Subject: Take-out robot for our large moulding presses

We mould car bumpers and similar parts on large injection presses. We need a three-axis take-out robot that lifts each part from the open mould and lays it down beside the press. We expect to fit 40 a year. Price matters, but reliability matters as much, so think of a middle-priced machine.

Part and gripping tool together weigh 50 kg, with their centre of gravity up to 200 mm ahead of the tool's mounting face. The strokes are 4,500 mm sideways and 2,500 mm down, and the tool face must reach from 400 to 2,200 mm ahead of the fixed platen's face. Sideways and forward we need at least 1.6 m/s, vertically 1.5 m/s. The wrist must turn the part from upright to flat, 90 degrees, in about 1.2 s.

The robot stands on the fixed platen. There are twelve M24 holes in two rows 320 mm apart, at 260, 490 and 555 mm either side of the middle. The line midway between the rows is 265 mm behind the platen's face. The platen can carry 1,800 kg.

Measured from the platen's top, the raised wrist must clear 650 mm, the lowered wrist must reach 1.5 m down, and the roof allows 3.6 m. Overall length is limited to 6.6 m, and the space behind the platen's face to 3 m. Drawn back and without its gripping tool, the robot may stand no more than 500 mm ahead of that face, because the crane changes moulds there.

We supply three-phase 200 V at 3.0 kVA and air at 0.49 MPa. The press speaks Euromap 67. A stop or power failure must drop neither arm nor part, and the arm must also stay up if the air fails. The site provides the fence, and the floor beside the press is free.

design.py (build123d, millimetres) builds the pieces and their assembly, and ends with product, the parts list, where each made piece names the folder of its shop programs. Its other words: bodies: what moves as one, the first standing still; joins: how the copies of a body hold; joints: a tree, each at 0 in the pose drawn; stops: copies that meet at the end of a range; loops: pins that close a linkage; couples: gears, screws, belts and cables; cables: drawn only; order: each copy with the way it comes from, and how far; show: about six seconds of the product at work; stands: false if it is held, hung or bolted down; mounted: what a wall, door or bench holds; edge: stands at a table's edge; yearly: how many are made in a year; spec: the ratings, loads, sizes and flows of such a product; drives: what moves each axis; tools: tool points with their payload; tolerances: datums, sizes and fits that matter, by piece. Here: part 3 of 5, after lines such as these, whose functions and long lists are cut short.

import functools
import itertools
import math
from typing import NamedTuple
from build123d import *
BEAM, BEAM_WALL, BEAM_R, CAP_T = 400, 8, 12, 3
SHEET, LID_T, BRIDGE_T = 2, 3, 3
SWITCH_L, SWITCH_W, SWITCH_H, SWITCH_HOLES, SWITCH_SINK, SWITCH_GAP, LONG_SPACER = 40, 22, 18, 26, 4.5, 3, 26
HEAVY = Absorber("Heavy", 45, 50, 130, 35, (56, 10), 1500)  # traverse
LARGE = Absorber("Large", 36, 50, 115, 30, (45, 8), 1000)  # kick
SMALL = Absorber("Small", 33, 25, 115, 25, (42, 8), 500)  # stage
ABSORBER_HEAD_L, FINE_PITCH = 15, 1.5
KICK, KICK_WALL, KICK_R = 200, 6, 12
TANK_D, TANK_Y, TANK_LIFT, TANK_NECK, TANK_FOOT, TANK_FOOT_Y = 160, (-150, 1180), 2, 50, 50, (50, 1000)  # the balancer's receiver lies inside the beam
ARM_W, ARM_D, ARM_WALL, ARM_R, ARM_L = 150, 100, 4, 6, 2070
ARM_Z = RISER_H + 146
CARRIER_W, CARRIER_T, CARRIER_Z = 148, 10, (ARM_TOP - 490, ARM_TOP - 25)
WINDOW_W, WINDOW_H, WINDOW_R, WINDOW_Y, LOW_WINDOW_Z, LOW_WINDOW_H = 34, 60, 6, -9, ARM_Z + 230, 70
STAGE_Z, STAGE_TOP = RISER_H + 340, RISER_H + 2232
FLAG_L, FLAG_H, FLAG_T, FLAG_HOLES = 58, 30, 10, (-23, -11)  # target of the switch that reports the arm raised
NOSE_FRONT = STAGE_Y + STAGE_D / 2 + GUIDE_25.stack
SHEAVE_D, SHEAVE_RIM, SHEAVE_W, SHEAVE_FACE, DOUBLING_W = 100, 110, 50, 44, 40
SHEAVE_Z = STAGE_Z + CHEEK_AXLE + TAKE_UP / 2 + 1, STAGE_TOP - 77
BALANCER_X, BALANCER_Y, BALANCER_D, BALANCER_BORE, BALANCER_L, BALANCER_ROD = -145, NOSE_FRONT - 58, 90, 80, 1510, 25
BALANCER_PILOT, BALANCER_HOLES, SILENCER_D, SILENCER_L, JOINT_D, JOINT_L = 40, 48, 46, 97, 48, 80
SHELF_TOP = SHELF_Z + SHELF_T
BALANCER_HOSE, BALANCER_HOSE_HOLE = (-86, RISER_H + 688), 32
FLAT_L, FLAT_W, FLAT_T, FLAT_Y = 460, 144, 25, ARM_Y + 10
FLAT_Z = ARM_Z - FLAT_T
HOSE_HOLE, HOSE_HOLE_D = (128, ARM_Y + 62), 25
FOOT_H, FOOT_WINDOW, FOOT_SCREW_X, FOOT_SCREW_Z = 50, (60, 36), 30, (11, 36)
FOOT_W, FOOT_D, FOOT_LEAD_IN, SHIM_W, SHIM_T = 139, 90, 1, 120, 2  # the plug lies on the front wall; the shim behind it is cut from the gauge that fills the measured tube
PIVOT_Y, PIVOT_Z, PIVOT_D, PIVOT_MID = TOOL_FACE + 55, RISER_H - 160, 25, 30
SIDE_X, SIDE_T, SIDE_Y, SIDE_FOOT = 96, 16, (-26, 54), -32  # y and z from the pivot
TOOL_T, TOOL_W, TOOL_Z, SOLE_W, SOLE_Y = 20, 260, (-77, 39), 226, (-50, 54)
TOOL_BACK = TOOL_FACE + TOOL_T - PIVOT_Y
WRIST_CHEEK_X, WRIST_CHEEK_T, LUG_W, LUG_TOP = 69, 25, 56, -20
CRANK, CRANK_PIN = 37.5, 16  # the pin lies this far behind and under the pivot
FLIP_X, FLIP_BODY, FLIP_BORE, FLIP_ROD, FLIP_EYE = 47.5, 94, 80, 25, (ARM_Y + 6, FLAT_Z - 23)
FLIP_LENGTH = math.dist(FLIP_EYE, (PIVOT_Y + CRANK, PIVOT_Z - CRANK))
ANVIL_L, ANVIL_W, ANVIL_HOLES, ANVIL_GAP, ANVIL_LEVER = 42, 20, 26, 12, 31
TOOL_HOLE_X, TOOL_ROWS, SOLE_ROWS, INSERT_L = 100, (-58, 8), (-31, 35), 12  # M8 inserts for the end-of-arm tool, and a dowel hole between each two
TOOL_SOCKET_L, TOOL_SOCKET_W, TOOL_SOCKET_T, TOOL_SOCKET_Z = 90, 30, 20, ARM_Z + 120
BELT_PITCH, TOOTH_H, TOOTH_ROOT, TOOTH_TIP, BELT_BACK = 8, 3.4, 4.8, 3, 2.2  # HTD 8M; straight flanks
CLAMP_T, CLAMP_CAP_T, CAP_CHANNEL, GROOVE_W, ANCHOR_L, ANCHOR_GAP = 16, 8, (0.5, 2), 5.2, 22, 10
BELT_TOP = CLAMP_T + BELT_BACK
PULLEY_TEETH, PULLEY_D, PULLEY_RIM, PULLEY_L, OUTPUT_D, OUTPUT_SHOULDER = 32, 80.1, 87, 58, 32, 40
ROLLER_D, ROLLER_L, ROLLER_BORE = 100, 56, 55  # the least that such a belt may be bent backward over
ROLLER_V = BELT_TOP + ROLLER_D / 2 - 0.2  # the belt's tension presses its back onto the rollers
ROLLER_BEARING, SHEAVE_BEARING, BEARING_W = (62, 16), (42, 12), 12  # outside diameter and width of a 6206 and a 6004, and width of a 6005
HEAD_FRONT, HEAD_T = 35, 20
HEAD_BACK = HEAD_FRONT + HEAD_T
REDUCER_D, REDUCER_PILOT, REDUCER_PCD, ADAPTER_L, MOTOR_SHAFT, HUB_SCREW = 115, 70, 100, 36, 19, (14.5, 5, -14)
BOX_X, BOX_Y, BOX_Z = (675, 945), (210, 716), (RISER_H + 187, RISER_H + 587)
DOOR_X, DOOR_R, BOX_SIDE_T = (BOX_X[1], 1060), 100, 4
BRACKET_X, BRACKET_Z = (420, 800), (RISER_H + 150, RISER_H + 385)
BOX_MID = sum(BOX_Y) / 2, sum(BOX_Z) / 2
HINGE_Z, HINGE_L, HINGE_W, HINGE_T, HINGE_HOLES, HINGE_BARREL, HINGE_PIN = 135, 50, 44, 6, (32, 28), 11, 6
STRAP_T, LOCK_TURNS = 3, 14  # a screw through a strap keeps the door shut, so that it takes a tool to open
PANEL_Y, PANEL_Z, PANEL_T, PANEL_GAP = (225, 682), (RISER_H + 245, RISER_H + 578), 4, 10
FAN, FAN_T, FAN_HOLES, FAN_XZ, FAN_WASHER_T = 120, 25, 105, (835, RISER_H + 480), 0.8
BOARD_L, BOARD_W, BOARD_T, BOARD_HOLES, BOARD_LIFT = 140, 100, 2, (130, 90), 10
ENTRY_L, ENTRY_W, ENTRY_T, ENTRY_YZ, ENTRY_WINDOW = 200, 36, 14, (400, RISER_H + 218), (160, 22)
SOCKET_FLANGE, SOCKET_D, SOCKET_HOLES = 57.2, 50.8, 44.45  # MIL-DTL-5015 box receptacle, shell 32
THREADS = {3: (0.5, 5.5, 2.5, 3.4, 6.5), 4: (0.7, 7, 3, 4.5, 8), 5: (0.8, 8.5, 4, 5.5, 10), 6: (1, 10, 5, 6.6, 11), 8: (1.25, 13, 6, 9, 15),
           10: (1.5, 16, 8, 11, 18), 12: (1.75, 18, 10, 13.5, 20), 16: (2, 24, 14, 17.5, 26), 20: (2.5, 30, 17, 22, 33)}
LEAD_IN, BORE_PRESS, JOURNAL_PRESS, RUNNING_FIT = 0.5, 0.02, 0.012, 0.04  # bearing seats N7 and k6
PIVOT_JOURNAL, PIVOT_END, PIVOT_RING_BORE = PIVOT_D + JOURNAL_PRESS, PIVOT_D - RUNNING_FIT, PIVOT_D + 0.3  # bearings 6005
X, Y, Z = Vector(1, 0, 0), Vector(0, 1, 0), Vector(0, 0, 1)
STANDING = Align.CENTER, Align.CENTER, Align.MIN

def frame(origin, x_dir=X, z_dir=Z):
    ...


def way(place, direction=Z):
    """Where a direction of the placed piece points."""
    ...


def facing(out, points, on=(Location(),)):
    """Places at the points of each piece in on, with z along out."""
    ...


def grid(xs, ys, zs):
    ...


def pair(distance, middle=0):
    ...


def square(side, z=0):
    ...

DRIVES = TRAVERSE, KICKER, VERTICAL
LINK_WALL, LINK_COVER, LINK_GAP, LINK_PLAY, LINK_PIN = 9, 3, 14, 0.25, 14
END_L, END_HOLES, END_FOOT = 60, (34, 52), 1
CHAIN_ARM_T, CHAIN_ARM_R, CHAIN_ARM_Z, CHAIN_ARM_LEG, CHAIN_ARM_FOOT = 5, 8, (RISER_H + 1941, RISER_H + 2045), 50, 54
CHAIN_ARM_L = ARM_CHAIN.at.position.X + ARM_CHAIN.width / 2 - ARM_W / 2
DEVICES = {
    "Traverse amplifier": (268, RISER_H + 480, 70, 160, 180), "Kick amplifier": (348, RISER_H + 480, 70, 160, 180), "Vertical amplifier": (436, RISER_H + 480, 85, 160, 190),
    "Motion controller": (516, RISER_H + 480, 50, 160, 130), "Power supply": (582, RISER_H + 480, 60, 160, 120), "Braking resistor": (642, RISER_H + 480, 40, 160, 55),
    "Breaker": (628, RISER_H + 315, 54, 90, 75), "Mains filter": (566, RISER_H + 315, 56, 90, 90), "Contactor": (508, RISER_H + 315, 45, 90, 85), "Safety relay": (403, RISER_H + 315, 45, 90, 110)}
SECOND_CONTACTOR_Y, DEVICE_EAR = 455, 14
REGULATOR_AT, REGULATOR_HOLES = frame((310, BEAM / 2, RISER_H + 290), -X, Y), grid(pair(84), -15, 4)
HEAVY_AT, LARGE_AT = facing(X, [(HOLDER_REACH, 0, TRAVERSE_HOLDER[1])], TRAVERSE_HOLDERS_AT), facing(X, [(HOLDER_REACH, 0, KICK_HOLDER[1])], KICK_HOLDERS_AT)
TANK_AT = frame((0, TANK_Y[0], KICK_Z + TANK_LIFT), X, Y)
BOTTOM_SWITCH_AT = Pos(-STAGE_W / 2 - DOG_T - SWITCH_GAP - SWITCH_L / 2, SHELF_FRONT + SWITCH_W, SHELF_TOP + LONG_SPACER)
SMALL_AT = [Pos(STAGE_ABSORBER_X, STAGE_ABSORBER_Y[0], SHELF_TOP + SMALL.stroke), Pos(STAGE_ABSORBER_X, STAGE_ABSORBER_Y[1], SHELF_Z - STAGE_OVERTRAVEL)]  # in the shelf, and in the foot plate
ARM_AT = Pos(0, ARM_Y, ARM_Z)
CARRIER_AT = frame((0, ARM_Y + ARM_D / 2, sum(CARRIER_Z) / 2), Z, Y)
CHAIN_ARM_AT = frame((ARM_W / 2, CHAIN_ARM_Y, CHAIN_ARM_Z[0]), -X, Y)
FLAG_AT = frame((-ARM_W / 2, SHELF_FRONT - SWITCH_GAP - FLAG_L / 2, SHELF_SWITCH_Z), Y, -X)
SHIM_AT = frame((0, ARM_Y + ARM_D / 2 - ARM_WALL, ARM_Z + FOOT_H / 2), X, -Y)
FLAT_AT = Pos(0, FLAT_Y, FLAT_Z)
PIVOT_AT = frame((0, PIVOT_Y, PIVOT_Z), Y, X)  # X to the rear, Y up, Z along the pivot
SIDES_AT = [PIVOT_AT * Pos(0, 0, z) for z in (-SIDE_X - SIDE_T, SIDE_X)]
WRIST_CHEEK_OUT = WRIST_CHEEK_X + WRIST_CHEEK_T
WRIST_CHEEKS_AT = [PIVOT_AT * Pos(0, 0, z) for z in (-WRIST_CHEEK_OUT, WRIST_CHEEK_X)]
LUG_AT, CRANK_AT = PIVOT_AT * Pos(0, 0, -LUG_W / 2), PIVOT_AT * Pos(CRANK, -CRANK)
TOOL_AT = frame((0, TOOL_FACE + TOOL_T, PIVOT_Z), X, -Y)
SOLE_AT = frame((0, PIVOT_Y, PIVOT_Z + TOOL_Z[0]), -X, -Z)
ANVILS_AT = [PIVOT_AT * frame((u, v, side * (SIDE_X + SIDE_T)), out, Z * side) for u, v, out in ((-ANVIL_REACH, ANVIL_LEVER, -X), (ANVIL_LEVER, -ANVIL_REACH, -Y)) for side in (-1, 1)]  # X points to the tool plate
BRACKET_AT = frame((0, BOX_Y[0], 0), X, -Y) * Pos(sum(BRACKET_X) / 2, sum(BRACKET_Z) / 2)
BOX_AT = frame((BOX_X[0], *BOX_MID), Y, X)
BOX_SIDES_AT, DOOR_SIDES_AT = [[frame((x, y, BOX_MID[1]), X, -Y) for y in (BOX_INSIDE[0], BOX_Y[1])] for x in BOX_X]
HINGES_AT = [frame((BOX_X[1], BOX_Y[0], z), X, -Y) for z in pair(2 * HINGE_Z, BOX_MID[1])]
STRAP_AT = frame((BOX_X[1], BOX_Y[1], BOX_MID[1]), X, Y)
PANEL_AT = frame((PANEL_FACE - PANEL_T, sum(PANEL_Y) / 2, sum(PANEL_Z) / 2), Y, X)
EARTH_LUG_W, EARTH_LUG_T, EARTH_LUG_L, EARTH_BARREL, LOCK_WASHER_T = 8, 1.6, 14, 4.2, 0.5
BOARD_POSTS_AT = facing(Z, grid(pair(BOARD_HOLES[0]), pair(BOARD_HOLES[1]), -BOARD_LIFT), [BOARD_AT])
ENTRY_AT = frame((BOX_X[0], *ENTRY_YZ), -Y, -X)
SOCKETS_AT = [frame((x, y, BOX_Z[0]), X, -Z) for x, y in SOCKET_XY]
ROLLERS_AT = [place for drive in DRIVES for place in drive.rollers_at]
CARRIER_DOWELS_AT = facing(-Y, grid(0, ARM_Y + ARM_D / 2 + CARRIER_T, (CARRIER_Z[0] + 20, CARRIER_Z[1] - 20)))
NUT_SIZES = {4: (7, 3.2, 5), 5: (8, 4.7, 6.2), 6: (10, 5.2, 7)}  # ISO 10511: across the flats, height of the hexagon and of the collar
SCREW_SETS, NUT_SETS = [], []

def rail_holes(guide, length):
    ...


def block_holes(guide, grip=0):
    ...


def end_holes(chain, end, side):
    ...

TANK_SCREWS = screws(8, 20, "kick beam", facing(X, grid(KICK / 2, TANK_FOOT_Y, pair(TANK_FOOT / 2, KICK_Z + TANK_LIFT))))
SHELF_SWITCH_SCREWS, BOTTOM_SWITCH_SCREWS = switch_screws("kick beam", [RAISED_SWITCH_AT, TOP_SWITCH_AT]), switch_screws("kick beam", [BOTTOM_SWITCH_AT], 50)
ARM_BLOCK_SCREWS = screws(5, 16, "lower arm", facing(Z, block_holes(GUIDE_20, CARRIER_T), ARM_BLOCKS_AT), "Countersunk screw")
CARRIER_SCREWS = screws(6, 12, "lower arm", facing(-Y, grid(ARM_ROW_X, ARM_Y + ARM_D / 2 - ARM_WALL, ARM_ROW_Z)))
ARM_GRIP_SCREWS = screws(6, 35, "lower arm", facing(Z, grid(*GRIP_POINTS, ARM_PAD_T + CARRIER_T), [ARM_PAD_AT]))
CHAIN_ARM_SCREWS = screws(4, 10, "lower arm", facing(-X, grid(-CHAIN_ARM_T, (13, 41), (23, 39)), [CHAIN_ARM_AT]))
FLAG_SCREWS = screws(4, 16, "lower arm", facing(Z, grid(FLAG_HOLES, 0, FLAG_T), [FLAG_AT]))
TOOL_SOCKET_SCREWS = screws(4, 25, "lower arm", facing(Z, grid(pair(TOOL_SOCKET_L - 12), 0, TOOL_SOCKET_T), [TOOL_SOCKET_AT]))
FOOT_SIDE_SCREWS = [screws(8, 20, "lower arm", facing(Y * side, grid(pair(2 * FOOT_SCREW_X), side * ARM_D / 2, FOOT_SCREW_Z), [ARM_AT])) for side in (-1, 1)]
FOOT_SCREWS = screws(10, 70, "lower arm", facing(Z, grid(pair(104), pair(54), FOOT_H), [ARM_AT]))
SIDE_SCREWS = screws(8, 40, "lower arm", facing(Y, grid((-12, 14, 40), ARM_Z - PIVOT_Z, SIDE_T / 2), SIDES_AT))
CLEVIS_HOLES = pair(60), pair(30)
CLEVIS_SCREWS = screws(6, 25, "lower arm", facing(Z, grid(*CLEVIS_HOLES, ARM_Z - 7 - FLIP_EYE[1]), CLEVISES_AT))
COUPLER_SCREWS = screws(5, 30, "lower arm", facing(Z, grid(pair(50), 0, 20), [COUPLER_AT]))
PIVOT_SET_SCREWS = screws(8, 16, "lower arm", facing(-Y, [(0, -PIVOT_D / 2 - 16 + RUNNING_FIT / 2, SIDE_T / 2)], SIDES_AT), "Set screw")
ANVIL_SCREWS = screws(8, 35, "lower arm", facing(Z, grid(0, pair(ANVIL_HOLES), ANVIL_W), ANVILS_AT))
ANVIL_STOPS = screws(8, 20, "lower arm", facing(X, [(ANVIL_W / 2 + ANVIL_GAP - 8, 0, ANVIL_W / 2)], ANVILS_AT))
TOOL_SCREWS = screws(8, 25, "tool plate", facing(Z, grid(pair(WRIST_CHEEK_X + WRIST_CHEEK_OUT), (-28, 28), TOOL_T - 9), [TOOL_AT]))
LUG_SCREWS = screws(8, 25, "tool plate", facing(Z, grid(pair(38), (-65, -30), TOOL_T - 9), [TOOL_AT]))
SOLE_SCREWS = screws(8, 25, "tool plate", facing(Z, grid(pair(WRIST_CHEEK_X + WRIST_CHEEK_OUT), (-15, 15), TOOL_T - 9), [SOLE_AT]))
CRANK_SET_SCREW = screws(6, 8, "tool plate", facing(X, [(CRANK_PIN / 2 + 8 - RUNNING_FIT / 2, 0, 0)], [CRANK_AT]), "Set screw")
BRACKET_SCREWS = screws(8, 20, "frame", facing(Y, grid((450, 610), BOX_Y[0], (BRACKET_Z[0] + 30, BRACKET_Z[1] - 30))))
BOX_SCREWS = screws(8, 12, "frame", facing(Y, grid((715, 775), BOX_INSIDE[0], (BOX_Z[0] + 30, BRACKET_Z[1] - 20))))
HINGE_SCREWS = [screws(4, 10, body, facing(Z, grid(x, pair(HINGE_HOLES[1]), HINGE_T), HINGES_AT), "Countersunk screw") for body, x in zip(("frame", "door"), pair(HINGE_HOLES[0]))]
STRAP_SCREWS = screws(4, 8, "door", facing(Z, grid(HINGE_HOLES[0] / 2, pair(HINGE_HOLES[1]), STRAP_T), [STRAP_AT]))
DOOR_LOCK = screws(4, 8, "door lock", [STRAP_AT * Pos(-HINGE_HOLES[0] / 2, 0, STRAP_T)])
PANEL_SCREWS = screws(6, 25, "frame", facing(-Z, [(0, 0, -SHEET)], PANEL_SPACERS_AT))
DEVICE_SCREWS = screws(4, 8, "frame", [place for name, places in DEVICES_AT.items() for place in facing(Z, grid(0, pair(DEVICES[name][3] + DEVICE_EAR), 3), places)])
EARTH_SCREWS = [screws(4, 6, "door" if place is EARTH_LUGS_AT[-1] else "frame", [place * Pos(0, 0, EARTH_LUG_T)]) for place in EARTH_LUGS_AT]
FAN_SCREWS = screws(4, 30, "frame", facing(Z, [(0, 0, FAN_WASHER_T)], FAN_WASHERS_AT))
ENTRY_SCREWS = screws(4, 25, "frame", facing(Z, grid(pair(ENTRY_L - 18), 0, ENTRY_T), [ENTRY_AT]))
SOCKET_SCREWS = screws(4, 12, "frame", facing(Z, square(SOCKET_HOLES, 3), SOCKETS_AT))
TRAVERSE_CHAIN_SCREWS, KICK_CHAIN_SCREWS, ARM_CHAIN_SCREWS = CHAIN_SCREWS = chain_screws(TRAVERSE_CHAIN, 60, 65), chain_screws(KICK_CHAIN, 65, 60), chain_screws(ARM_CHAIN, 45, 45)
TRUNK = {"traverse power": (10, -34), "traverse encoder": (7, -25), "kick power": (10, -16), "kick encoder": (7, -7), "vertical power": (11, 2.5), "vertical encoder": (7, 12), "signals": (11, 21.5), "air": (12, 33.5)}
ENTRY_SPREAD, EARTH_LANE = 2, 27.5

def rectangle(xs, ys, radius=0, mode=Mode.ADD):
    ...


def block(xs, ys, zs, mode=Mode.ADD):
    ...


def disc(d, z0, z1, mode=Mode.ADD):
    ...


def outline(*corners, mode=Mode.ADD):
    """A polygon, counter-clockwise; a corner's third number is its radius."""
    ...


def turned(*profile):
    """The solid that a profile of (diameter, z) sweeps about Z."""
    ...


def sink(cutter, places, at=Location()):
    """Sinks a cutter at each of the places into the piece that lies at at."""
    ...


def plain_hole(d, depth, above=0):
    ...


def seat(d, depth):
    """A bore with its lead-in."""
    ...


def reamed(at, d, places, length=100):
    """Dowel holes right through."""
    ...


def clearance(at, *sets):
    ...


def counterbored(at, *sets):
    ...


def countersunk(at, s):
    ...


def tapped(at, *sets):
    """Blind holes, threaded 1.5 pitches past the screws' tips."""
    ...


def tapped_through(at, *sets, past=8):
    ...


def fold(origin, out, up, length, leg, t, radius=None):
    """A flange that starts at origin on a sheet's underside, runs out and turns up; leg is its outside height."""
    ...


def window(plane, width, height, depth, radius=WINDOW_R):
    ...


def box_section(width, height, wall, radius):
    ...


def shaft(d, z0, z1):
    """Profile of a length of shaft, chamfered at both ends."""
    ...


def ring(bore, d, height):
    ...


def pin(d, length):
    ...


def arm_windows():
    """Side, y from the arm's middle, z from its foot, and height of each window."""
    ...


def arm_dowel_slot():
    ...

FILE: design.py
def make_lower_arm():
    with BuildPart() as arm:
        with BuildSketch():
            box_section(ARM_W, ARM_D, ARM_WALL, ARM_R)
        extrude(amount=ARM_L)
        for side, y, z, height in arm_windows():
            window(Plane((side * ARM_W / 2, y, z), x_dir=Y, z_dir=X * side), WINDOW_W, height, ARM_WALL)
        clearance(ARM_AT, CARRIER_SCREWS, *FOOT_SIDE_SCREWS)
        sink(plain_hole(11, 0, ARM_D), CARRIER_SCREWS.places + ARM_GRIP_SCREWS.places, ARM_AT)  # screws and key go in through the front wall; the grip's screws bear on the carrier plate
        reamed(ARM_AT, 6, CARRIER_DOWELS_AT[:1], 30)
        extrude(arm_dowel_slot(), amount=-ARM_WALL, mode=Mode.SUBTRACT)
        tapped_through(ARM_AT, CHAIN_ARM_SCREWS, FLAG_SCREWS, TOOL_SOCKET_SCREWS, past=0)
    return arm.part


def make_arm_flag():
    with BuildPart() as flag:
        with BuildSketch():
            RectangleRounded(FLAG_L, FLAG_H, 3)
        extrude(amount=FLAG_T)
        clearance(FLAG_AT, FLAG_SCREWS)
    return flag.part


def make_carrier_plate():
    with BuildPart() as plate:
        with BuildSketch():
            RectangleRounded(CARRIER_Z[1] - CARRIER_Z[0], CARRIER_W, 5)
            with GridLocations(290, 1, 2, 1):
                RectangleRounded(90, 40, 12, mode=Mode.SUBTRACT)
        extrude(amount=CARRIER_T)
        countersunk(CARRIER_AT, ARM_BLOCK_SCREWS)
        tapped_through(CARRIER_AT, CARRIER_SCREWS)
        clearance(CARRIER_AT, ARM_GRIP_SCREWS)
        reamed(CARRIER_AT, 6, CARRIER_DOWELS_AT)
    return plate.part


def make_chain_arm():
    bend, high = CHAIN_ARM_T + CHAIN_ARM_R, CHAIN_ARM_Z[1] - CHAIN_ARM_Z[0]
    with BuildPart() as bracket:
        block((-CHAIN_ARM_L, -bend), (0, high), (0, CHAIN_ARM_T))
        fold((-bend, CHAIN_ARM_FOOT / 2, 0), X, Z, CHAIN_ARM_FOOT, CHAIN_ARM_LEG, CHAIN_ARM_T, CHAIN_ARM_R)
        clearance(CHAIN_ARM_AT, CHAIN_ARM_SCREWS)
        tapped_through(CHAIN_ARM_AT, ARM_CHAIN_SCREWS[0])
    return bracket.part


# Wrist


def make_arm_foot():
    with BuildPart() as foot:
        with BuildSketch():
            rectangle(pair(FOOT_W), pair(FOOT_D, -SHIM_T / 2), 6)
        extrude(amount=FOOT_H)
        chamfer(foot.faces().sort_by(Axis.Z)[-1].edges(), FOOT_LEAD_IN)
        window(Plane.XY.offset(FOOT_H), *FOOT_WINDOW, FOOT_H, 12)
        clearance(ARM_AT, FOOT_SCREWS)
        tapped(ARM_AT, *FOOT_SIDE_SCREWS)
    return foot.part


def make_foot_shim():
    with BuildPart() as shim:
        with BuildSketch():
            RectangleRounded(SHIM_W, FOOT_H, 3)
        extrude(amount=SHIM_T)
        clearance(SHIM_AT, FOOT_SIDE_SCREWS[1])
    return shim.part


def make_flat_plate():
    with BuildPart() as plate:
        with BuildSketch():
            RectangleRounded(FLAT_L, FLAT_W, 3)
        extrude(amount=FLAT_T)
        clearance(FLAT_AT, SIDE_SCREWS)
        counterbored(FLAT_AT, CLEVIS_SCREWS)
        tapped_through(FLAT_AT, FOOT_SCREWS)
        tapped(FLAT_AT, COUPLER_SCREWS)
        sink(plain_hole(HOSE_HOLE_D, FLAT_T), [Pos(*HOSE_HOLE, ARM_Z)], FLAT_AT)
    return plate.part


def make_side_plate():
    with BuildPart() as plate:
        with BuildSketch():
            outline((SIDE_Y[0], SIDE_FOOT, 24), (SIDE_Y[1], SIDE_FOOT, 4), (SIDE_Y[1], FLAT_Z - PIVOT_Z), (SIDE_Y[0], FLAT_Z - PIVOT_Z))
        extrude(amount=SIDE_T)
        disc(PIVOT_D, 0, SIDE_T, Mode.SUBTRACT)
        tapped(SIDES_AT[1], SIDE_SCREWS)
        tapped_through(SIDES_AT[1], ANVIL_SCREWS, past=SIDE_T)
        sink(plain_hole(8, 22, 8), PIVOT_SET_SCREWS.places, SIDES_AT[1])
    return plate.part


def make_flip_stop():
    with BuildPart() as stop:
        with BuildSketch():
            RectangleRounded(ANVIL_W, ANVIL_L, 2)
        extrude(amount=ANVIL_W)
        sink(plain_hole(THREADS[8][3], ANVIL_W), ANVIL_SCREWS.places[:2], ANVILS_AT[0])
        sink(plain_hole(8, 2 * ANVIL_W), ANVIL_STOPS.places[:1], ANVILS_AT[0])
    return stop.part


def make_pivot_shaft():
    end, shoulder = SIDE_X + SIDE_T, WRIST_CHEEK_OUT - BEARING_W
    half = [(PIVOT_MID, shoulder), (PIVOT_JOURNAL, shoulder), (PIVOT_JOURNAL, WRIST_CHEEK_OUT), (PIVOT_END, WRIST_CHEEK_OUT + 1), *shaft(PIVOT_END, 0, end)[2:], (0, end)]
    with BuildPart() as pivot:
        add(turned(*[(d, -z) for d, z in half[::-1]], *half))
    return pivot.part


def make_pivot_ring():
    return ring(PIVOT_RING_BORE, PIVOT_MID, SIDE_X - WRIST_CHEEK_OUT)


def wrist_cheek(hand):
    at = WRIST_CHEEKS_AT[hand > 0]
    with BuildPart() as cheek:
        with BuildSketch():
            outline((TOOL_BACK, TOOL_Z[0]), (SOLE_Y[1], TOOL_Z[0], 4), (SOLE_Y[1], -15, 20), (20, TOOL_Z[1], 25), (TOOL_BACK, TOOL_Z[1]))
        extrude(amount=WRIST_CHEEK_T)
        disc(40, 0, WRIST_CHEEK_T, Mode.SUBTRACT)
        sink(seat(47 - BORE_PRESS, BEARING_W), [PIVOT_AT * frame((0, 0, hand * WRIST_CHEEK_OUT), X, Z * hand)], at)  # bearing 6005
        sink(plain_hole(CRANK_PIN, SIDE_X, SIDE_X), [CRANK_AT], at)
        tapped(at, TOOL_SCREWS, SOLE_SCREWS)
    return cheek.part


def make_left_cheek():
    return wrist_cheek(-1)


def make_right_cheek():
    return wrist_cheek(1)


def make_crank_lug():
    with BuildPart() as lug:
        with BuildSketch():
            outline((TOOL_BACK, TOOL_Z[0]), (SOLE_Y[1], TOOL_Z[0], 4), (SOLE_Y[1], LUG_TOP, 8), (TOOL_BACK, LUG_TOP))
        extrude(amount=LUG_W)
        sink(plain_hole(CRANK_PIN, LUG_W, LUG_W), [CRANK_AT], LUG_AT)
        tapped(LUG_AT, LUG_SCREWS)
        sink(plain_hole(6, 12, 4), CRANK_SET_SCREW.places, LUG_AT)
    return lug.part


def make_crank_pin():
    return pin(CRANK_PIN - RUNNING_FIT, 2 * WRIST_CHEEK_OUT - 1)


def tool_holes(rows):
    sink(plain_hole(12, 0, TOOL_T), [Pos(point) for point in grid(pair(2 * TOOL_HOLE_X), rows, 0)])
    sink(plain_hole(8, 0, TOOL_T), [Pos(point) for point in grid(pair(2 * TOOL_HOLE_X), sum(rows) / 2, 0)])


def make_tool_plate():
    with BuildPart() as plate:
        with BuildSketch():
            rectangle(pair(TOOL_W), TOOL_Z, 3)
        extrude(amount=TOOL_T)
        counterbored(TOOL_AT, TOOL_SCREWS, LUG_SCREWS)
        tool_holes(TOOL_ROWS)
    return plate.part


def make_tool_sole():
    with BuildPart() as plate:
        with BuildSketch():
            rectangle(pair(SOLE_W), SOLE_Y, 3)
        extrude(amount=TOOL_T)
        counterbored(SOLE_AT, SOLE_SCREWS)
        tool_holes(SOLE_ROWS)
    return plate.part


# Control box

BOX_D, BOX_W, BOX_H = [high - low for low, high in (BOX_X, BOX_Y, BOX_Z)]
DOOR_D = DOOR_X[1] - DOOR_X[0]


def make_box_bracket():
    with BuildPart() as plate:
        with BuildSketch():
            RectangleRounded(BRACKET_X[1] - BRACKET_X[0], BRACKET_Z[1] - BRACKET_Z[0], 8)
        extrude(amount=BOX_Y[0] - BEAM / 2)
        clearance(BRACKET_AT, BRACKET_SCREWS)
        tapped_through(BRACKET_AT, BOX_SCREWS)
    return plate.part


def make_box_shell():
    width, flat = BOX_W - 2 * BOX_SIDE_T, BOX_H - 4 * SHEET
    with BuildPart() as shell:
        Box(width, flat, SHEET, align=STANDING)
        for side in (-1, 1):
            fold((0, side * flat / 2, 0), Y * side, Z, width, BOX_D, SHEET)
        window(Plane(BOX_AT.inverse() * ENTRY_AT), *ENTRY_WINDOW, SHEET, 5)
        for k in range(9):  # air inlet
            window(Plane((-210 + 18 * k, -BOX_H / 2, 190), x_dir=X, z_dir=-Y), 7, 100, SHEET, 3)
        sink(plain_hole(SOCKET_D + 1, SHEET), SOCKETS_AT, BOX_AT)
        clearance(BOX_AT, PANEL_SCREWS, ENTRY_SCREWS, SOCKET_SCREWS)
    return shell.part


def box_side():
    outline((0, -BOX_H / 2, 2 * SHEET), (BOX_D, -BOX_H / 2), (BOX_D, BOX_H / 2), (0, BOX_H / 2, 2 * SHEET))


def make_box_front():
    with BuildPart() as side:
        with BuildSketch():
            box_side()
        extrude(amount=BOX_SIDE_T)
        clearance(BOX_SIDES_AT[0], BOX_SCREWS)
        tapped_through(BOX_SIDES_AT[0], HINGE_SCREWS[0], EARTH_SCREWS[5])
    return side.part


def make_box_rear():
    with BuildPart() as side:
        with BuildSketch():
            box_side()
            with Locations((FAN_XZ[0] - BOX_X[0], FAN_XZ[1] - BOX_MID[1])):
                with GridLocations(12, 1, 8, 1):
                    SlotOverall(86, 7, rotation=90, mode=Mode.SUBTRACT)
        extrude(amount=BOX_SIDE_T)
        tapped_through(BOX_SIDES_AT[1], DOOR_LOCK, FAN_SCREWS, EARTH_SCREWS[3])
    return side.part


def make_door_shell():
    width, flat = BOX_W - 2 * BOX_SIDE_T, BOX_H - 2 * DOOR_R
    with BuildPart() as door:
        Box(width, flat, SHEET, align=STANDING)
        for side in (-1, 1):
            fold((0, side * flat / 2, 0), Y * side, Z, width, DOOR_D, SHEET, DOOR_R - SHEET)
    return door.part


def door_side(at, *sets):
    with BuildPart() as side:
        with BuildSketch():
            outline((0, -BOX_H / 2), (DOOR_D, -BOX_H / 2, DOOR_R), (DOOR_D, BOX_H / 2, DOOR_R), (0, BOX_H / 2))
        extrude(amount=BOX_SIDE_T)
        tapped_through(at, *sets)
    return side.part


def make_door_front():
    return door_side(DOOR_SIDES_AT[0], HINGE_SCREWS[1], EARTH_SCREWS[6])


def make_door_rear():
    return door_side(DOOR_SIDES_AT[1], STRAP_SCREWS)


def make_door_strap():
    with BuildPart() as strap:
        with BuildSketch():
            RectangleRounded(HINGE_L, HINGE_W, 5)
            with Locations((-HINGE_HOLES[0] / 2, 0)):
                SlotCenterToCenter(2, THREADS[4][3], mode=Mode.SUBTRACT)
        extrude(amount=STRAP_T)
        clearance(STRAP_AT, STRAP_SCREWS)
    return strap.part


def make_panel():
    with BuildPart() as panel:
        with BuildSketch():
            RectangleRounded(PANEL_Y[1] - PANEL_Y[0], PANEL_Z[1] - PANEL_Z[0], 4)
        extrude(amount=PANEL_T)
        clearance(PANEL_AT, PANEL_SCREWS)
        tapped_through(PANEL_AT, DEVICE_SCREWS, *EARTH_SCREWS[:3])
        sink(plain_hole(3, PANEL_T), BOARD_POSTS_AT, PANEL_AT)
    return panel.part


def make_io_board():
    with BuildPart() as board:
        with BuildSketch():
            Rectangle(BOARD_L, BOARD_W)
            with GridLocations(*BOARD_HOLES, 2, 2):
                Circle(1.6, mode=Mode.SUBTRACT)
        extrude(amount=BOARD_T)
    return board.part


# Bought parts


@functools.cache
def make_screw(kind, d, length):
    _, head, key, _, _ = THREADS[d]
    tip, edge = ((d, 0.6 - length), (d - 1.2, -length), (0, -length)), d / 12
    top, key, profile = {
        "Screw": (d, key, ((0, d), (head - 2 * edge, d), (head, d - edge), (head, 0), (d, 0), *tip)),
        "Countersunk screw": (0, key - 1, ((0, 0), (2.24 * d, 0), (d, -0.62 * d), *tip)),
        "Set screw": (0, d / 2, ((0, 0), (d, 0), *tip))}[kind]
    with BuildPart() as screw:
        add(turned(*profile))
        with BuildSketch(Plane.XY.offset(top)):
            RegularPolygon(key / 2, 6, major_radius=False)
        extrude(amount=-(0.55 if kind == "Screw" else 0.44) * d, mode=Mode.SUBTRACT)
    return screw.part


def placed(part, places):
    return [place * part for place in places]


def placed_screws(piece):
    kind, size = piece.rsplit(" M", 1)
    return [place * make_screw(kind, *map(int, size.split("x"))) for s in SCREW_SETS if s.piece == piece for place in s.places]


def make_dowel(d, length):
    return turned((0, 0), (0.8 * d, 0), (d, 0.1 * d), (d, length - 0.1 * d), (0.8 * d, length), (0, length))


def make_nut(d, flats, height, collar=0):
    with BuildPart() as nut:
        with BuildSketch():
            RegularPolygon(flats / 2, 6, major_radius=False)
        extrude(amount=height)
        if collar:
            disc(0.9 * flats, height, collar)
        disc(d, 0, height + collar, Mode.SUBTRACT)
    return nut.part


def placed_nuts(d):
    return placed(make_nut(d, *NUT_SIZES[d]), [place for s in NUT_SETS if s.d == d for place in s.places])


def make_circlip(size):
    inner, lug, back, hole, wide, gap = size.groove / 2, size.lug, size.back, 2, size.lug, 3.6
    across = gap / 2 + wide / 2
    with BuildPart() as clip:
        with BuildSketch() as flat:
            with Locations((0, 0.2 * back)):
                Circle(inner + 0.8 * back)
            with Locations((-across, -0.6 * inner), (across, -0.6 * inner)):
                Rectangle(wide, inner + lug, align=(Align.CENTER, Align.MAX))
            Circle(inner + lug, mode=Mode.INTERSECT)
            Circle(inner, mode=Mode.SUBTRACT)
            Rectangle(gap, inner + 2 * lug, align=(Align.CENTER, Align.MAX), mode=Mode.SUBTRACT)
            fillet(flat.vertices(), 0.15 * back)
            down = math.sqrt((inner + lug - hole) ** 2 - across**2)
            with Locations((-across, -down), (across, -down)):
                Circle(hole / 2, mode=Mode.SUBTRACT)  # for the pliers
        extrude(amount=size.t)
    return clip.part


RAIL_CHAMFER = 1.2  # clears the corner of the seat


def rail_section(guide, play):
    w, n, h = guide.width / 2 + play, guide.waist / 2 + play, guide.height
    half = [(w - RAIL_CHAMFER, 0), (w, RAIL_CHAMFER), (w, 0.45 * h + play), (n, 0.58 * h + play), (n, 0.68 * h - play), (w, 0.8 * h - play), (w, 0.95 * h + play), (w - 0.05 * h, h + play)]
    Polygon(*half, *[(-y, z) for y, z in half[::-1]], align=None)


def make_rail(guide, length):
    hole, head = THREADS[guide.screw][3:]
    with BuildPart() as rail:
        with BuildSketch(Plane.YZ):
            rail_section(guide, 0)
        extrude(amount=length / 2, both=True)
        sink(turned((0, guide.sink), (head - 0.5, guide.sink), (head - 0.5, 0), (hole, 0), (hole, -guide.height), (0, -guide.height)), [Pos(point) for point in rail_holes(guide, length)])
    return rail.part


def make_guide_block(guide):
    with BuildPart() as carriage:
        block(pair(guide.steel_l), pair(guide.block_w), (guide.gap, guide.stack))
        block(pair(guide.block_l), pair(guide.block_w - 2), (guide.gap, guide.stack - 2))  # end caps with their wipers
        with BuildSketch(Plane.YZ):
            rail_section(guide, 0.05)
        extrude(amount=guide.block_l / 2, both=True, mode=Mode.SUBTRACT)
        sink(plain_hole(guide.screw, guide.thread_depth + 0.6), [Pos(point) for point in block_holes(guide)])
    return carriage.part


ABSORBER_ROD, ABSORBER_PISTON, ABSORBER_GLAND = 10, (16, 10), 20


def make_absorber(size):
    front = -ABSORBER_HEAD_L - size.stroke
    with BuildPart() as body:
        add(turned((0, front - size.length), *shaft(size.thread, front - size.length, front), (0, front)))
        disc(ABSORBER_ROD + RUNNING_FIT, front - ABSORBER_GLAND, front, Mode.SUBTRACT)
        disc(ABSORBER_PISTON[0] + RUNNING_FIT, front - ABSORBER_GLAND - ABSORBER_PISTON[1] - size.stroke - 5, front - ABSORBER_GLAND, Mode.SUBTRACT)
    return body.part


def make_plunger(size):
    piston = -ABSORBER_HEAD_L - size.stroke - ABSORBER_GLAND
    with BuildPart() as plunger:
        add(turned((0, -ABSORBER_HEAD_L), *shaft(size.head, -ABSORBER_HEAD_L, 0), (0, 0)))
        disc(ABSORBER_ROD, piston, -ABSORBER_HEAD_L)
        disc(ABSORBER_PISTON[0], piston - ABSORBER_PISTON[1], piston)
    return plunger.part


def make_ring_nut(size):
    d, height = size.nut
    with BuildPart() as nut:
        add(ring(size.thread, d, height))
        with PolarLocations(d / 2, 4):  # for a hook spanner
            Box(4, 5, height, align=STANDING, mode=Mode.SUBTRACT)
    return nut.part


def make_switch():
    with BuildPart() as switch:
        with BuildSketch():
            RectangleRounded(SWITCH_L, SWITCH_W, 2)
        extrude(amount=SWITCH_H)
        counterbored(BOTTOM_SWITCH_AT, BOTTOM_SWITCH_SCREWS)
    return switch.part


def plug_points(drive):
    """The power and the encoder plug, on the motor's +X side."""
    flange, length = drive.motor[:2]
    return (flange / 2 + 24, 0, length - 62), (flange / 2 + 12, 0, length - 16)


def make_motor(drive):
    """Servo motor: flange, eight-sided stator housing, encoder cap and two round plugs."""
    flange, length, circle, pilot, rotor = drive.motor
    with BuildPart() as motor:
        with BuildSketch():
            RectangleRounded(flange, flange, 7)
        extrude(amount=12)
        disc(pilot, -3, 0)
        with BuildSketch(Plane.XY.offset(12)):
            RegularPolygon(flange / 2 - 1, 8, major_radius=False, rotation=22.5)
        extrude(amount=length - 44)
        disc(flange - 14, length - 32, length)
        for (x, _, z), d in zip(plug_points(drive), (30, 22)):
            with Locations(frame((0, 0, z), Y, X)):
                Cylinder(d / 2, x, align=STANDING)
        disc(MOTOR_SHAFT + 0.1, -3, length - 10, Mode.SUBTRACT)
        disc(rotor + 1, 20, length - 44, Mode.SUBTRACT)  # room of the rotor, and behind it of the encoder's code disc
        disc(46, length - 26, length - 8, Mode.SUBTRACT)
        sink(plain_hole(9, 12), [Pos(point) for point in square(circle / math.sqrt(2), 12)])
    return motor.part


def make_rotor(drive):
    length = drive.motor[1]
    with BuildPart() as rotor:
        disc(MOTOR_SHAFT, -38, length - 14)
        disc(drive.motor[4], 20.2, length - 44.2)  # magnets
        disc(42, length - 18, length - 16)  # code disc of the absolute encoder
    return rotor.part


def adapter_holes(drive):
    return square(drive.motor[2] / math.sqrt(2), drive.reducer_l)

def make_reducer(drive):
    """Planetary reducer: output flange with its pilot, ring gear housing and motor adapter."""
    length, flange = drive.reducer_l, drive.motor[0]
    with BuildPart() as reducer:
        disc(REDUCER_PILOT - RUNNING_FIT / 2, 2 - HEAD_T, 0)
        disc(REDUCER_D, 0, length - ADAPTER_L)
        with BuildSketch(Plane.XY.offset(length - ADAPTER_L)):
            RectangleRounded(flange, flange, 7)
        extrude(amount=ADAPTER_L)
        disc(OUTPUT_SHOULDER + 0.1, -HEAD_T, 22, Mode.SUBTRACT)
        disc(88, 22, length - ADAPTER_L - 10, Mode.SUBTRACT)
        disc(40.1, 22, length, Mode.SUBTRACT)
        disc(48, length - 24, length, Mode.SUBTRACT)
        disc(drive.motor[3] + RUNNING_FIT, length - 4, length, Mode.SUBTRACT)
        sink(plain_hole(10, 0, flange), facing(Y, [HUB_SCREW], [Pos(0, 0, length)]))  # the key reaches the hub's screw here
        sink(plain_hole(8, 0, 18), [Pos(point) for point in square(REDUCER_PCD / math.sqrt(2))])
        sink(plain_hole(8, 18), [Pos(point) for point in adapter_holes(drive)])
    return reducer.part


def make_reducer_input(drive):
    """Sun gear and clamping hub."""
    length = drive.reducer_l
    with BuildPart() as sun:
        disc(40, length - ADAPTER_L - 9, length - 6)
        disc(20, 31, length - ADAPTER_L - 9)
        disc(MOTOR_SHAFT, length - 40, length, Mode.SUBTRACT)
        block((0, 21), pair(1.5), (length - 26, length), Mode.SUBTRACT)
        sink(turned((0, 15), (9, 15), (9, 0), (5.5, 0), (5.5, -HUB_SCREW[1]), (5, -HUB_SCREW[1]), (5, -25), (0, -25)), facing(Y, [HUB_SCREW], [Pos(0, 0, length)]))
    return sun.part


KEY_W, KEY_H, KEY_L, KEY_SUNK = 10, 8, 50, 5  # DIN 6885 A
KEY_AT = frame((OUTPUT_D / 2 - KEY_SUNK, 0, -HEAD_BACK), Z, X)


def make_reducer_output(drive):
    """Planet carrier, planets and output shaft."""
    end, gears = 1 - HEAD_BACK - PULLEY_L / 2, drive.reducer_l - ADAPTER_L - 12
    with BuildPart() as output:
        add(turned((0, end), *shaft(OUTPUT_D - RUNNING_FIT / 2, end, 0)[:2], (OUTPUT_D - RUNNING_FIT / 2, PULLEY_L / 2 - HEAD_BACK), (OUTPUT_SHOULDER, PULLEY_L / 2 - HEAD_BACK), (OUTPUT_SHOULDER, 22.1), (86, 22.1), (86, 30), (0, 30)))
        with Locations((0, 0, 30)):
            with PolarLocations(27, 3):
                Cylinder(16.5, gears - 30, align=STANDING)
        with BuildSketch(Plane(KEY_AT)):
            SlotOverall(KEY_L, KEY_W)
        extrude(amount=KEY_H, mode=Mode.SUBTRACT)
        sink(plain_hole(12, 0, 28), [Pos(0, 0, end)])
    return output.part


def make_key():
    with BuildPart() as key:
        with BuildSketch():
            SlotOverall(KEY_L, KEY_W)
        extrude(amount=KEY_H)
        chamfer(key.faces().sort_by(Axis.Z)[0].edges() + key.faces().sort_by(Axis.Z)[-1].edges(), 0.3)
    return key.part


def make_pulley(belt_w):
    face = belt_w + 4
    with BuildPart() as pulley:
        with BuildSketch():
            Circle(PULLEY_D / 2)
            with PolarLocations(PULLEY_D / 2, PULLEY_TEETH, start_angle=90):
                Rectangle(2 * TOOTH_H + 0.4, GROOVE_W, mode=Mode.SUBTRACT)
        extrude(amount=face / 2, both=True)
        for side in (-1, 1):
            disc(PULLEY_RIM, side * face / 2, side * (face / 2 + 2))
        disc(50, -PULLEY_L / 2, PULLEY_L / 2)
        disc(OUTPUT_D, -PULLEY_L / 2, PULLEY_L / 2, Mode.SUBTRACT)
        block((0, OUTPUT_D / 2 - KEY_SUNK + KEY_H + 0.3), pair(KEY_W), pair(PULLEY_L), Mode.SUBTRACT)
    return pulley.part


TOOTH = (-TOOTH_ROOT / 2, 0), (-TOOTH_TIP / 2, TOOTH_H), (TOOTH_TIP / 2, TOOTH_H), (TOOTH_ROOT / 2, 0)  # along the belt, and out from its land


def teeth(places):
    """Teeth that stand along Y of each place, rooted in the belt's back."""
    with Locations(*places):
        Polygon((TOOTH[-1][0], -0.8), *TOOTH[::-1], (TOOTH[0][0], -0.8), align=None)


# Each open belt is drawn as two parts: the straight run between its clamps, and the bight that the rollers lift off it and carry along


def make_belt(drive):
    reach = ((drive.clamp[0] // BELT_PITCH - 1) // 2) * BELT_PITCH
    first, last = drive.clamps[0] - reach, drive.clamps[1] + reach
    middles = sorted([*range(first, 0, BELT_PITCH), *range(last, 0, -BELT_PITCH)])  # the teeth run from each clamp to the bight
    toothed = [(u + along, CLAMP_T - out) for u in middles for along, out in TOOTH]
    edge = [(first - 4, CLAMP_T), *toothed, (last + 4, CLAMP_T), (last + 4, BELT_TOP), (first - 4, BELT_TOP)]
    with BuildPart() as belt:
        extrude(Face(Wire.make_polygon([(u, v, -drive.belt_w / 2) for u, v in edge])), amount=drive.belt_w, dir=Z, clean=False)
    return belt.part


def make_bight(drive):
    centre, land, roller, u = Vector(*drive.pulley), PULLEY_D / 2, ROLLER_D / 2, drive.roller_u
    rollers = [Vector(side * u, ROLLER_V) for side in (-1, 1)]
    normals = [(centre - c).normalized().rotate(Axis.Z, side * math.degrees(math.acos((roller + BELT_BACK + land) / (centre - c).length))) for c, side in zip(rollers, (-1, 1))]

    def flank(inset):
        """All that lies within the belt, from inset under its back."""
        corners = [Vector(-u, BELT_TOP), Vector(u, BELT_TOP), rollers[1], rollers[1] + normals[1] * (roller + inset), centre - normals[1] * (land + BELT_BACK - inset),
                   centre, centre - normals[0] * (land + BELT_BACK - inset), rollers[0] + normals[0] * (roller + inset), rollers[0]]
        with BuildSketch() as area:
            Polygon(*corners, align=None)
            with Locations(centre):
                Circle(land + BELT_BACK - inset)
            with Locations(*rollers):
                Circle(roller + inset, mode=Mode.SUBTRACT)
        return area.sketch

    wrapped = [Vector(0, 1).rotate(Axis.Z, 360 / PULLEY_TEETH * k) for k in range(PULLEY_TEETH)]
    wrapped = [out for out in wrapped if normals[0].cross(out).Z > 0.1 or normals[1].cross(out).Z < -0.1]
    with BuildPart() as bight:
        with BuildSketch():
            add(flank(0))
            add(flank(BELT_BACK), mode=Mode.SUBTRACT)
            rectangle(pair(2 * u - 14), (BELT_TOP, BELT_TOP + 0.6))
            for side in (-1, 1):
                rectangle(sorted((side * (u - 7), side * 2 * u)), (BELT_TOP - 1, BELT_TOP + 2), mode=Mode.SUBTRACT)
            teeth([frame(centre + out * land, out.cross(-Z)) for out in wrapped])
        extrude(amount=drive.belt_w / 2, both=True)
    return bight.part


def make_doubling_belt():  # an open length whose ends meet in the arm's grip, so that it can be threaded in; drawn closed
    centres, land = SHEAVE_Z[1] - SHEAVE_Z[0], SHEAVE_D / 2 + TOOTH_H
    round_end = [Rot(0, 0, 180 * k / 21) * Pos(0, -land) for k in range(22)]
    places = [end * place for end in (Pos(centres, 0), Rot(0, 0, 180)) for place in round_end]  # no teeth on the runs, along which the grips travel
    toothed = Wire.make_polygon([(place * Pos(*corner)).position for place in places for corner in TOOTH])
    back = Pos(centres / 2, 0) * SlotCenterToCenter(centres, 2 * (land + BELT_BACK)).wire()
    with BuildPart() as belt:
        extrude(Pos(0, 0, -DOUBLING_W / 2) * Face(back, [toothed]), amount=DOUBLING_W, dir=Z, clean=False)
    return belt.part


def link_socket(chain, reach):
    """The end of a link that has the outer cheeks with their bores."""
    h, w = chain.height / 2, chain.width / 2
    with BuildPart() as end:
        disc(2 * h, -w, w)
        block((0, reach), (-h, h), (-w, w))
        block((-h, h + 0.5), (-h, h), pair(2 * w - LINK_WALL), Mode.SUBTRACT)
        disc(LINK_PIN + LINK_PLAY, -w, w, Mode.SUBTRACT)
        for side in (-1, 1):
            block((LINK_GAP, reach), sorted((side * h, side * (h - LINK_COVER))), (-w, w))
    return end.part


def link_pins(chain, reach):
    """The end of a link that has the inner cheeks with their pins."""
    h, w = chain.height / 2, chain.width / 2
    inner = w - LINK_WALL / 2 - LINK_PLAY
    with BuildPart() as end:
        disc(2 * h, -inner, inner)
        disc(LINK_PIN, 0.5 - w, w - 0.5)
        block((-reach, 0), (-h, h), (-inner, inner))
        block((-reach, -h - 0.5), (-h, h), (-w, w))
        block((-LINK_GAP, h), (-h, h), pair(2 * (w - LINK_WALL)), Mode.SUBTRACT)
    return end.part


def link_passage(chain):
    block((-END_L, chain.pitch + END_L), pair(chain.height - 2 * LINK_COVER), pair(chain.width - 2 * LINK_WALL), Mode.SUBTRACT)


def make_link(chain):
    with BuildPart() as link:
        add(link_socket(chain, chain.pitch / 2))
        with Locations((chain.pitch, 0, 0)):
            add(link_pins(chain, chain.pitch / 2))
        link_passage(chain)
    return link.part


def make_chain_end(chain, end):
    with BuildPart() as bracket:
        add(link_socket(chain, END_L) if end > 0 else link_pins(chain, END_L))
        block(sorted((end * 28, end * END_L)), pair(chain.height + 2 * END_FOOT), pair(chain.width))
        link_passage(chain)
        sink(plain_hole(5.5, 2 * chain.height), facing(Y, end_holes(chain, end, 1)))
    return bracket.part


PISTON_L, BALANCER_CAP, BALANCER_SPARE = 40, 60, 50  # the spare stroke lies above the raised stage
BALANCER_PORT = BALANCER_HOSE[0] - BALANCER_X, NOSE_FRONT - 26 - BALANCER_Y, 70


def make_balancer():
    """Air cylinder with a port under its piston, and a silencer on the open upper end."""
    d, top = BALANCER_D, BALANCER_L
    with BuildPart() as barrel:
        add(turned((0, -12), (BALANCER_PILOT - RUNNING_FIT, -12), (BALANCER_PILOT - RUNNING_FIT, 0), (d, 0), (d, BALANCER_CAP), (d - 2, BALANCER_CAP), (d - 2, top - BALANCER_CAP), (d, top - BALANCER_CAP),
                   (d, top), (30, top), (30, top + 10), (SILENCER_D, top + 14), (SILENCER_D, top + SILENCER_L - 2), (SILENCER_D - 4, top + SILENCER_L), (0, top + SILENCER_L)))
        for side in (-1, 1):  # spanner flats
            block(sorted((side * (d / 2 - 3), side * d)), pair(d), (top - 30, top), Mode.SUBTRACT)
        block((20, BALANCER_PORT[0] + 9), pair(18, BALANCER_PORT[1]), (BALANCER_PORT[2] - 30, BALANCER_PORT[2]))
        disc(BALANCER_BORE, BALANCER_CAP, top - BALANCER_CAP, Mode.SUBTRACT)
        disc(BALANCER_ROD + 0.1, -12, top + SILENCER_L - 10, Mode.SUBTRACT)
        sink(plain_hole(8, 0, 20), [Pos(point) for point in square(BALANCER_HOLES)])
    return barrel.part


BALANCER_ROD_END = STAGE_Z + JOINT_L - SHELF_TOP


def make_balancer_rod():
    piston = BALANCER_L - BALANCER_CAP - BALANCER_SPARE
    with BuildPart() as rod:
        disc(20, BALANCER_ROD_END - 25, BALANCER_ROD_END)
        disc(BALANCER_ROD, BALANCER_ROD_END, piston)
        disc(BALANCER_BORE - 0.1, piston - PISTON_L, piston)
    return rod.part


TANK_L, TANK_NECK_L = TANK_Y[1] - TANK_Y[0], 20


def tank_holes():
    return [(TANK_AT.inverse() * place * Pos(0, 0, -KICK_WALL)).position for place in TANK_SCREWS.places]


def make_air_tank():
    """The front neck has the inlet's check valve and the outlet, the rear one the relief and the dump valve."""
    with BuildPart() as tank:
        for inset, mode in ((0, Mode.ADD), (4, Mode.SUBTRACT)):
            with BuildPart(mode=mode) as shell:
                disc(TANK_D - 2 * inset, inset, TANK_L - inset)
                fillet(shell.edges().filter_by(GeomType.CIRCLE), 50 - inset)
        disc(TANK_NECK, -TANK_NECK_L, 2)
        disc(TANK_NECK, TANK_L - 2, TANK_L + TANK_NECK_L)
        for y in TANK_FOOT_Y:
            block((TANK_D / 2 - 4, KICK / 2 - KICK_WALL), pair(TANK_FOOT), pair(TANK_FOOT, y - TANK_Y[0]))
        sink(plain_hole(8, 16), facing(X, tank_holes()))
    return tank.part


def make_floating_joint():
    with BuildPart() as joint:
        add(turned((0, 0), (JOINT_D, 0), (JOINT_D, 44), (JOINT_D - 14, 52), (0, 52)))
        with BuildSketch(Plane.XY.offset(52)):
            RegularPolygon(15, 6, major_radius=False)
        extrude(amount=JOINT_L - 52)
        disc(16, 0, 24, Mode.SUBTRACT)
        disc(20, JOINT_L - 28, JOINT_L, Mode.SUBTRACT)
    return joint.part


ACROSS = frame((0, 0, 0), Y, X)
FLIP_CAP, FLIP_NOSE, FLIP_PISTON = -25, -160, (-141, -116)
FLIP_PORTS = [(0, FLIP_BODY / 2 + 8, z) for z in (FLIP_CAP - 12, FLIP_NOSE + 12)]


def make_flip_clevis():
    top = FLAT_Z - FLIP_EYE[1]
    with BuildPart() as clevis:
        block(pair(75), pair(46), (top - 8, top))
        with BuildSketch(Plane.YZ):
            Circle(14)
            rectangle(pair(28), (0, top))
        extrude(amount=23, both=True)
        block(pair(30.4), pair(46), (-15, top - 8), Mode.SUBTRACT)
        with Locations(ACROSS):
            Cylinder(7, 50)
        sink(plain_hole(6, 8), [Pos(point) for point in grid(*CLEVIS_HOLES, top)])
    return clevis.part


def make_flip_barrel():
    with BuildPart() as barrel:
        with BuildSketch(Plane.XY.offset(FLIP_NOSE)):
            RectangleRounded(FLIP_BODY, FLIP_BODY, 8)
            with Locations(*grid(pair(24), -FLIP_BODY / 2, 0)):  # slots of the reed switches
                Rectangle(5, 8, mode=Mode.SUBTRACT)
        extrude(amount=FLIP_CAP - FLIP_NOSE)
        with BuildSketch(Plane.YZ):
            Circle(14)
            rectangle(pair(28), (FLIP_CAP, 0))
            Circle(7.03, mode=Mode.SUBTRACT)
        extrude(amount=15, both=True)
        with Locations(*facing(-Y, FLIP_PORTS)):
            Cylinder(7, 12, align=STANDING)
        disc(FLIP_BORE, FLIP_PISTON[0] - 1, FLIP_PISTON[1] + 76, Mode.SUBTRACT)
        disc(FLIP_ROD + 0.1, FLIP_NOSE, FLIP_PISTON[0], Mode.SUBTRACT)
    return barrel.part


def make_flip_rod():
    with BuildPart() as rod:
        disc(FLIP_BORE - 0.1, *FLIP_PISTON)
        disc(FLIP_ROD, 15 - FLIP_LENGTH, FLIP_PISTON[0])
        with BuildSketch(Plane.XY.offset(46 - FLIP_LENGTH)):
            RegularPolygon(12, 6, major_radius=False)
        extrude(amount=8)
        with BuildSketch(Plane.YZ):  # rod end
            with Locations((0, -FLIP_LENGTH)):
                Circle(21)
                Circle(CRANK_PIN / 2, mode=Mode.SUBTRACT)
        extrude(amount=10.5, both=True)
    return rod.part


def footed(xs, ys, thickness, holes, d):
    """The foot of a unit, with its screw holes."""
    block(xs, ys, (0, thickness))
    sink(plain_hole(THREADS[d][3], 0, thickness), [Pos(point) for point in holes])


def make_regulator():
    with BuildPart() as unit:
        footed(pair(100), pair(50), 4, [(x, y, 0) for x, y, _ in REGULATOR_HOLES], 6)
        block(pair(60), pair(50), (4, 64))
        with Locations(frame((-30, 0, 34), Y, -X)):  # plug for the works' air
            Cylinder(8, 35, align=STANDING)
        with Locations(frame((0, 25, 34), X, Y)):  # knob
            Cylinder(18, 45, align=STANDING)
        with Locations(frame((0, -25, 34), X, -Y)):  # filter bowl
            Cylinder(24, 90, align=STANDING)
        disc(42, 64, 80)  # gauge
    return unit.part


MANIFOLD_H, JUNCTION_H = 100, 70


def make_manifold():
    with BuildPart() as unit:
        footed(pair(90), pair(166), 8, grid(0, pair(150), 0), 5)
        block(pair(90), pair(132), (8, 45))
        with Locations((0, 0, 45)):
            with GridLocations(1, 22, 1, 6):  # valves, ejector and the balancer's regulator
                Box(84, 20, MANIFOLD_H - 45, align=STANDING)
    return unit.part


def make_junction_box():
    with BuildPart() as unit:
        footed(pair(90), pair(60), 8, grid(pair(76), 0, 0), 5)
        block(pair(62), pair(70), (0, JUNCTION_H))
    return unit.part


def make_grease_pump():
    with BuildPart() as pump:
        footed(pair(100), (-70, -10), 8, grid(pair(84), -40, 0), 6)
        block(pair(60), (-110, -10), (8, 70))
        with Locations(frame((0, -10, 40), X, Y)):  # cartridge tube and cap
            Cylinder(29, 195, align=STANDING)
            Cylinder(22, 215, align=STANDING)
        block(pair(14), (-100, 190), (76, 88))  # lever
        block(pair(14), (-100, -80), (70, 76))
    return pump.part


def make_coupler():
    with BuildPart() as unit:
        footed(pair(62), pair(22), 20, grid(pair(50), 0, 0), 5)
        with Locations(*grid((-13, 0, 13), 0, 20)):
            Cylinder(6, 12, align=STANDING)
    return unit.part


TOOL_PORTS = [(x, 0, TOOL_SOCKET_T + 6) for x in (25, 8, -9, -26)]  # the lead from the junction box, two for the tool, and the flip's reed switches


def make_tool_socket():
    with BuildPart() as unit:
        footed(pair(TOOL_SOCKET_L), pair(TOOL_SOCKET_W), TOOL_SOCKET_T, grid(pair(TOOL_SOCKET_L - 12), 0, 0), 4)
        with Locations(*facing(-Z, TOOL_PORTS)):
            Cylinder(6, 6, align=STANDING)
    return unit.part


def make_device(name):
    """A unit on the panel: case, two mounting ears and two rows of terminals on its front."""
    width, height, depth = DEVICES[name][2:]
    with BuildPart() as unit:
        footed(pair(min(width, 30)), pair(height + 2 * DEVICE_EAR), 3, grid(0, pair(height + DEVICE_EAR), 0), 4)
        block(pair(width), pair(height), (0, depth - 10))
        for side in (-1, 1):
            block(pair(width - 8), pair(18, side * (height / 2 - 15)), (0, depth))
        if height > 100:
            with Locations((width / 2, 0, 8)):
                with GridLocations(1, 12, 1, 12):  # cooling ribs
                    Box(12, 5, depth / 2, align=STANDING, mode=Mode.SUBTRACT)
    return unit.part


def make_earth_lug():
    with BuildPart() as lug:
        with BuildSketch():
            Circle(EARTH_LUG_W / 2)
            rectangle((0, EARTH_LUG_L), pair(EARTH_BARREL - 1))
            Circle(4.3 / 2, mode=Mode.SUBTRACT)
        extrude(amount=EARTH_LUG_T)
        with Locations(frame((EARTH_LUG_L, 0, EARTH_BARREL / 2 + 0.1), Y, -X)):
            Cylinder(EARTH_BARREL / 2, EARTH_LUG_L / 2, align=STANDING)
    return lug.part


def make_board_post():
    with BuildPart() as post:
        with BuildSketch():
            RegularPolygon(5.5 / 2, 6, major_radius=False)
        extrude(amount=BOARD_LIFT)
        disc(3, -6, 0)
        disc(3, BOARD_LIFT - 6, BOARD_LIFT, Mode.SUBTRACT)
    return post.part


def make_fan():
    with BuildPart() as fan:
        footed(pair(FAN), pair(FAN), FAN_T, square(FAN_HOLES), 4)
        disc(FAN - 6, 0, FAN_T, Mode.SUBTRACT)
        disc(44, 0, FAN_T - 2)
        with PolarLocations(38, 4):
            Box(40, 5, 3, align=STANDING)
        with Locations((0, 0, 13)):
            with PolarLocations(36, 7):
                Box(34, 24, 1.5, rotation=(35, 0, 0))
    return fan.part


def make_entry_frame():
    with BuildPart() as entry:
        footed(pair(ENTRY_L), pair(ENTRY_W), ENTRY_T, grid(pair(ENTRY_L - 18), 0, 0), 4)
        for name, (d, lane) in TRUNK.items():
            sink(plain_hole((5 if name == "air" else d) + 0.4, 0, ENTRY_T), [Pos(ENTRY_SPREAD * lane, 0, 0)])  # the air's place takes the pressure switch's lead
        sink(plain_hole(4.4, 0, ENTRY_T), [Pos(ENTRY_SPREAD * EARTH_LANE, 0, 0)])
    return entry.part


def make_socket():
    with BuildPart() as socket:
        footed(pair(SOCKET_FLANGE), pair(SOCKET_FLANGE), 3, square(SOCKET_HOLES), 4)
        disc(SOCKET_D, -16, 22)
        disc(SOCKET_D - 6, 8, 22, Mode.SUBTRACT)
        block((SOCKET_D / 2 - 6, SOCKET_D / 2 - 2), pair(3), (8, 22))  # key
    return socket.part


def make_hinge_leaf(side):
    """The box's leaf (-1) has the lower knuckle and the pin; the door's (1) rests on it."""
    with BuildPart() as leaf:
        block(sorted((side * HINGE_T, side * HINGE_L / 2)), pair(HINGE_W), (0, HINGE_T))
        block(sorted((0, side * HINGE_T)), sorted((0, side * HINGE_W / 2)), (0, HINGE_T))
        with Locations(frame((0, 0, HINGE_T), X, Y * side)):
            Cylinder(HINGE_BARREL / 2, HINGE_W / 2, align=STANDING)
        with Locations(frame((0, 0, HINGE_T), X, Y)):
            Cylinder(HINGE_PIN / 2 + 0.05 * (side > 0), HINGE_W / 2, align=STANDING, mode=Mode.SUBTRACT if side > 0 else Mode.ADD)
        countersunk(HINGES_AT[0], HINGE_SCREWS[side > 0])
    return leaf.part


# The copies by name, for the bodies, joins and order


def named(piece, *numbers):
    return [f"{piece}-{k}" for k in numbers]


def each(piece, places):
    return named(piece, *range(1, len(places) + 1))


def ones(*pieces):
    return [f"{piece}-1" for piece in pieces]


def screws_on(body):
    return [name for s in SCREW_SETS + NUT_SETS if s.body == body for name in s.names]


def bearing_rings(side, wheel):
    """Inner or outer rings of the two bearings in a wheel; the rollers count first, then the sheaves."""
    size, k = (6206, wheel) if wheel < len(ROLLERS_AT) else (6004, wheel - len(ROLLERS_AT))
    return named(f"Bearing {size} {side} ring", 2 * k + 1, 2 * k + 2)


def chain_copies(chain, piece, k=0):
    return named(f"{chain.name} chain {piece}", *range(k * len(chain.lanes) + 1, (k + 1) * len(chain.lanes) + 1))


def clamp_copies(drive):
    """Clamps, caps and anchors of a belt."""
    kind, first, anchors = {"Traverse": ("Wide", 1, (1,)), "Kick": ("Wide", 3, (2,)), "Vertical": ("Narrow", 1, (1,))}[drive.name]
    return named(f"{kind} clamp", first, first + 1), named(f"{drive.name} clamp cap", 1, 2), named(f"{kind} anchor", *anchors)


def carried(drive):
    """What a drive plate carries without turning."""
    k = DRIVES.index(drive)
    return [*ones(*[f"{drive.name} {piece}" for piece in ("drive plate", "reducer", "motor", "belt bight")]), *bearing_rings("inner", 2 * k), *bearing_rings("inner", 2 * k + 1),
            *[name for piece in ("Roller axle", "Roller sleeve", "Circlip", "Washer") for name in named(piece, 2 * k + 1, 2 * k + 2)]]


def tracked(drive):
    return [f"{drive.name} belt-1", *itertools.chain(*clamp_copies(drive))]


def turning_bodies(drive):
    k, axis = DRIVES.index(drive), drive.name.lower()
    return {f"{axis} rotor": [*ones(f"{drive.name} rotor", f"{drive.name} reducer input"), *screws_on(f"{axis} rotor")],
            f"{axis} pulley": [*ones(f"{drive.name} pulley", f"{drive.name} reducer output"), f"Key-{k + 1}", f"Washer-{len(ROLLERS_AT) + k + 1}", *screws_on(f"{axis} pulley")],
            **{f"{axis} roller {n + 1}": [f"Roller-{2 * k + n + 1}", *bearing_rings("outer", 2 * k + n)] for n in (0, 1)}}


def point(place, offset=(0, 0, 0)):
    return [round(v, 3) for v in (place * Pos(offset)).position]


def heading(place, direction=Z):
    return [round(v, 5) + 0.0 for v in way(place, direction)]


def hinge(name, on, place, **more):
    return {"name": name, "type": "hinge", "on": on, "moves": name, "at": point(place), "axis": heading(place), **more}


ABSORBERS_AT = {HEAVY: HEAVY_AT, LARGE: LARGE_AT, SMALL: SMALL_AT}
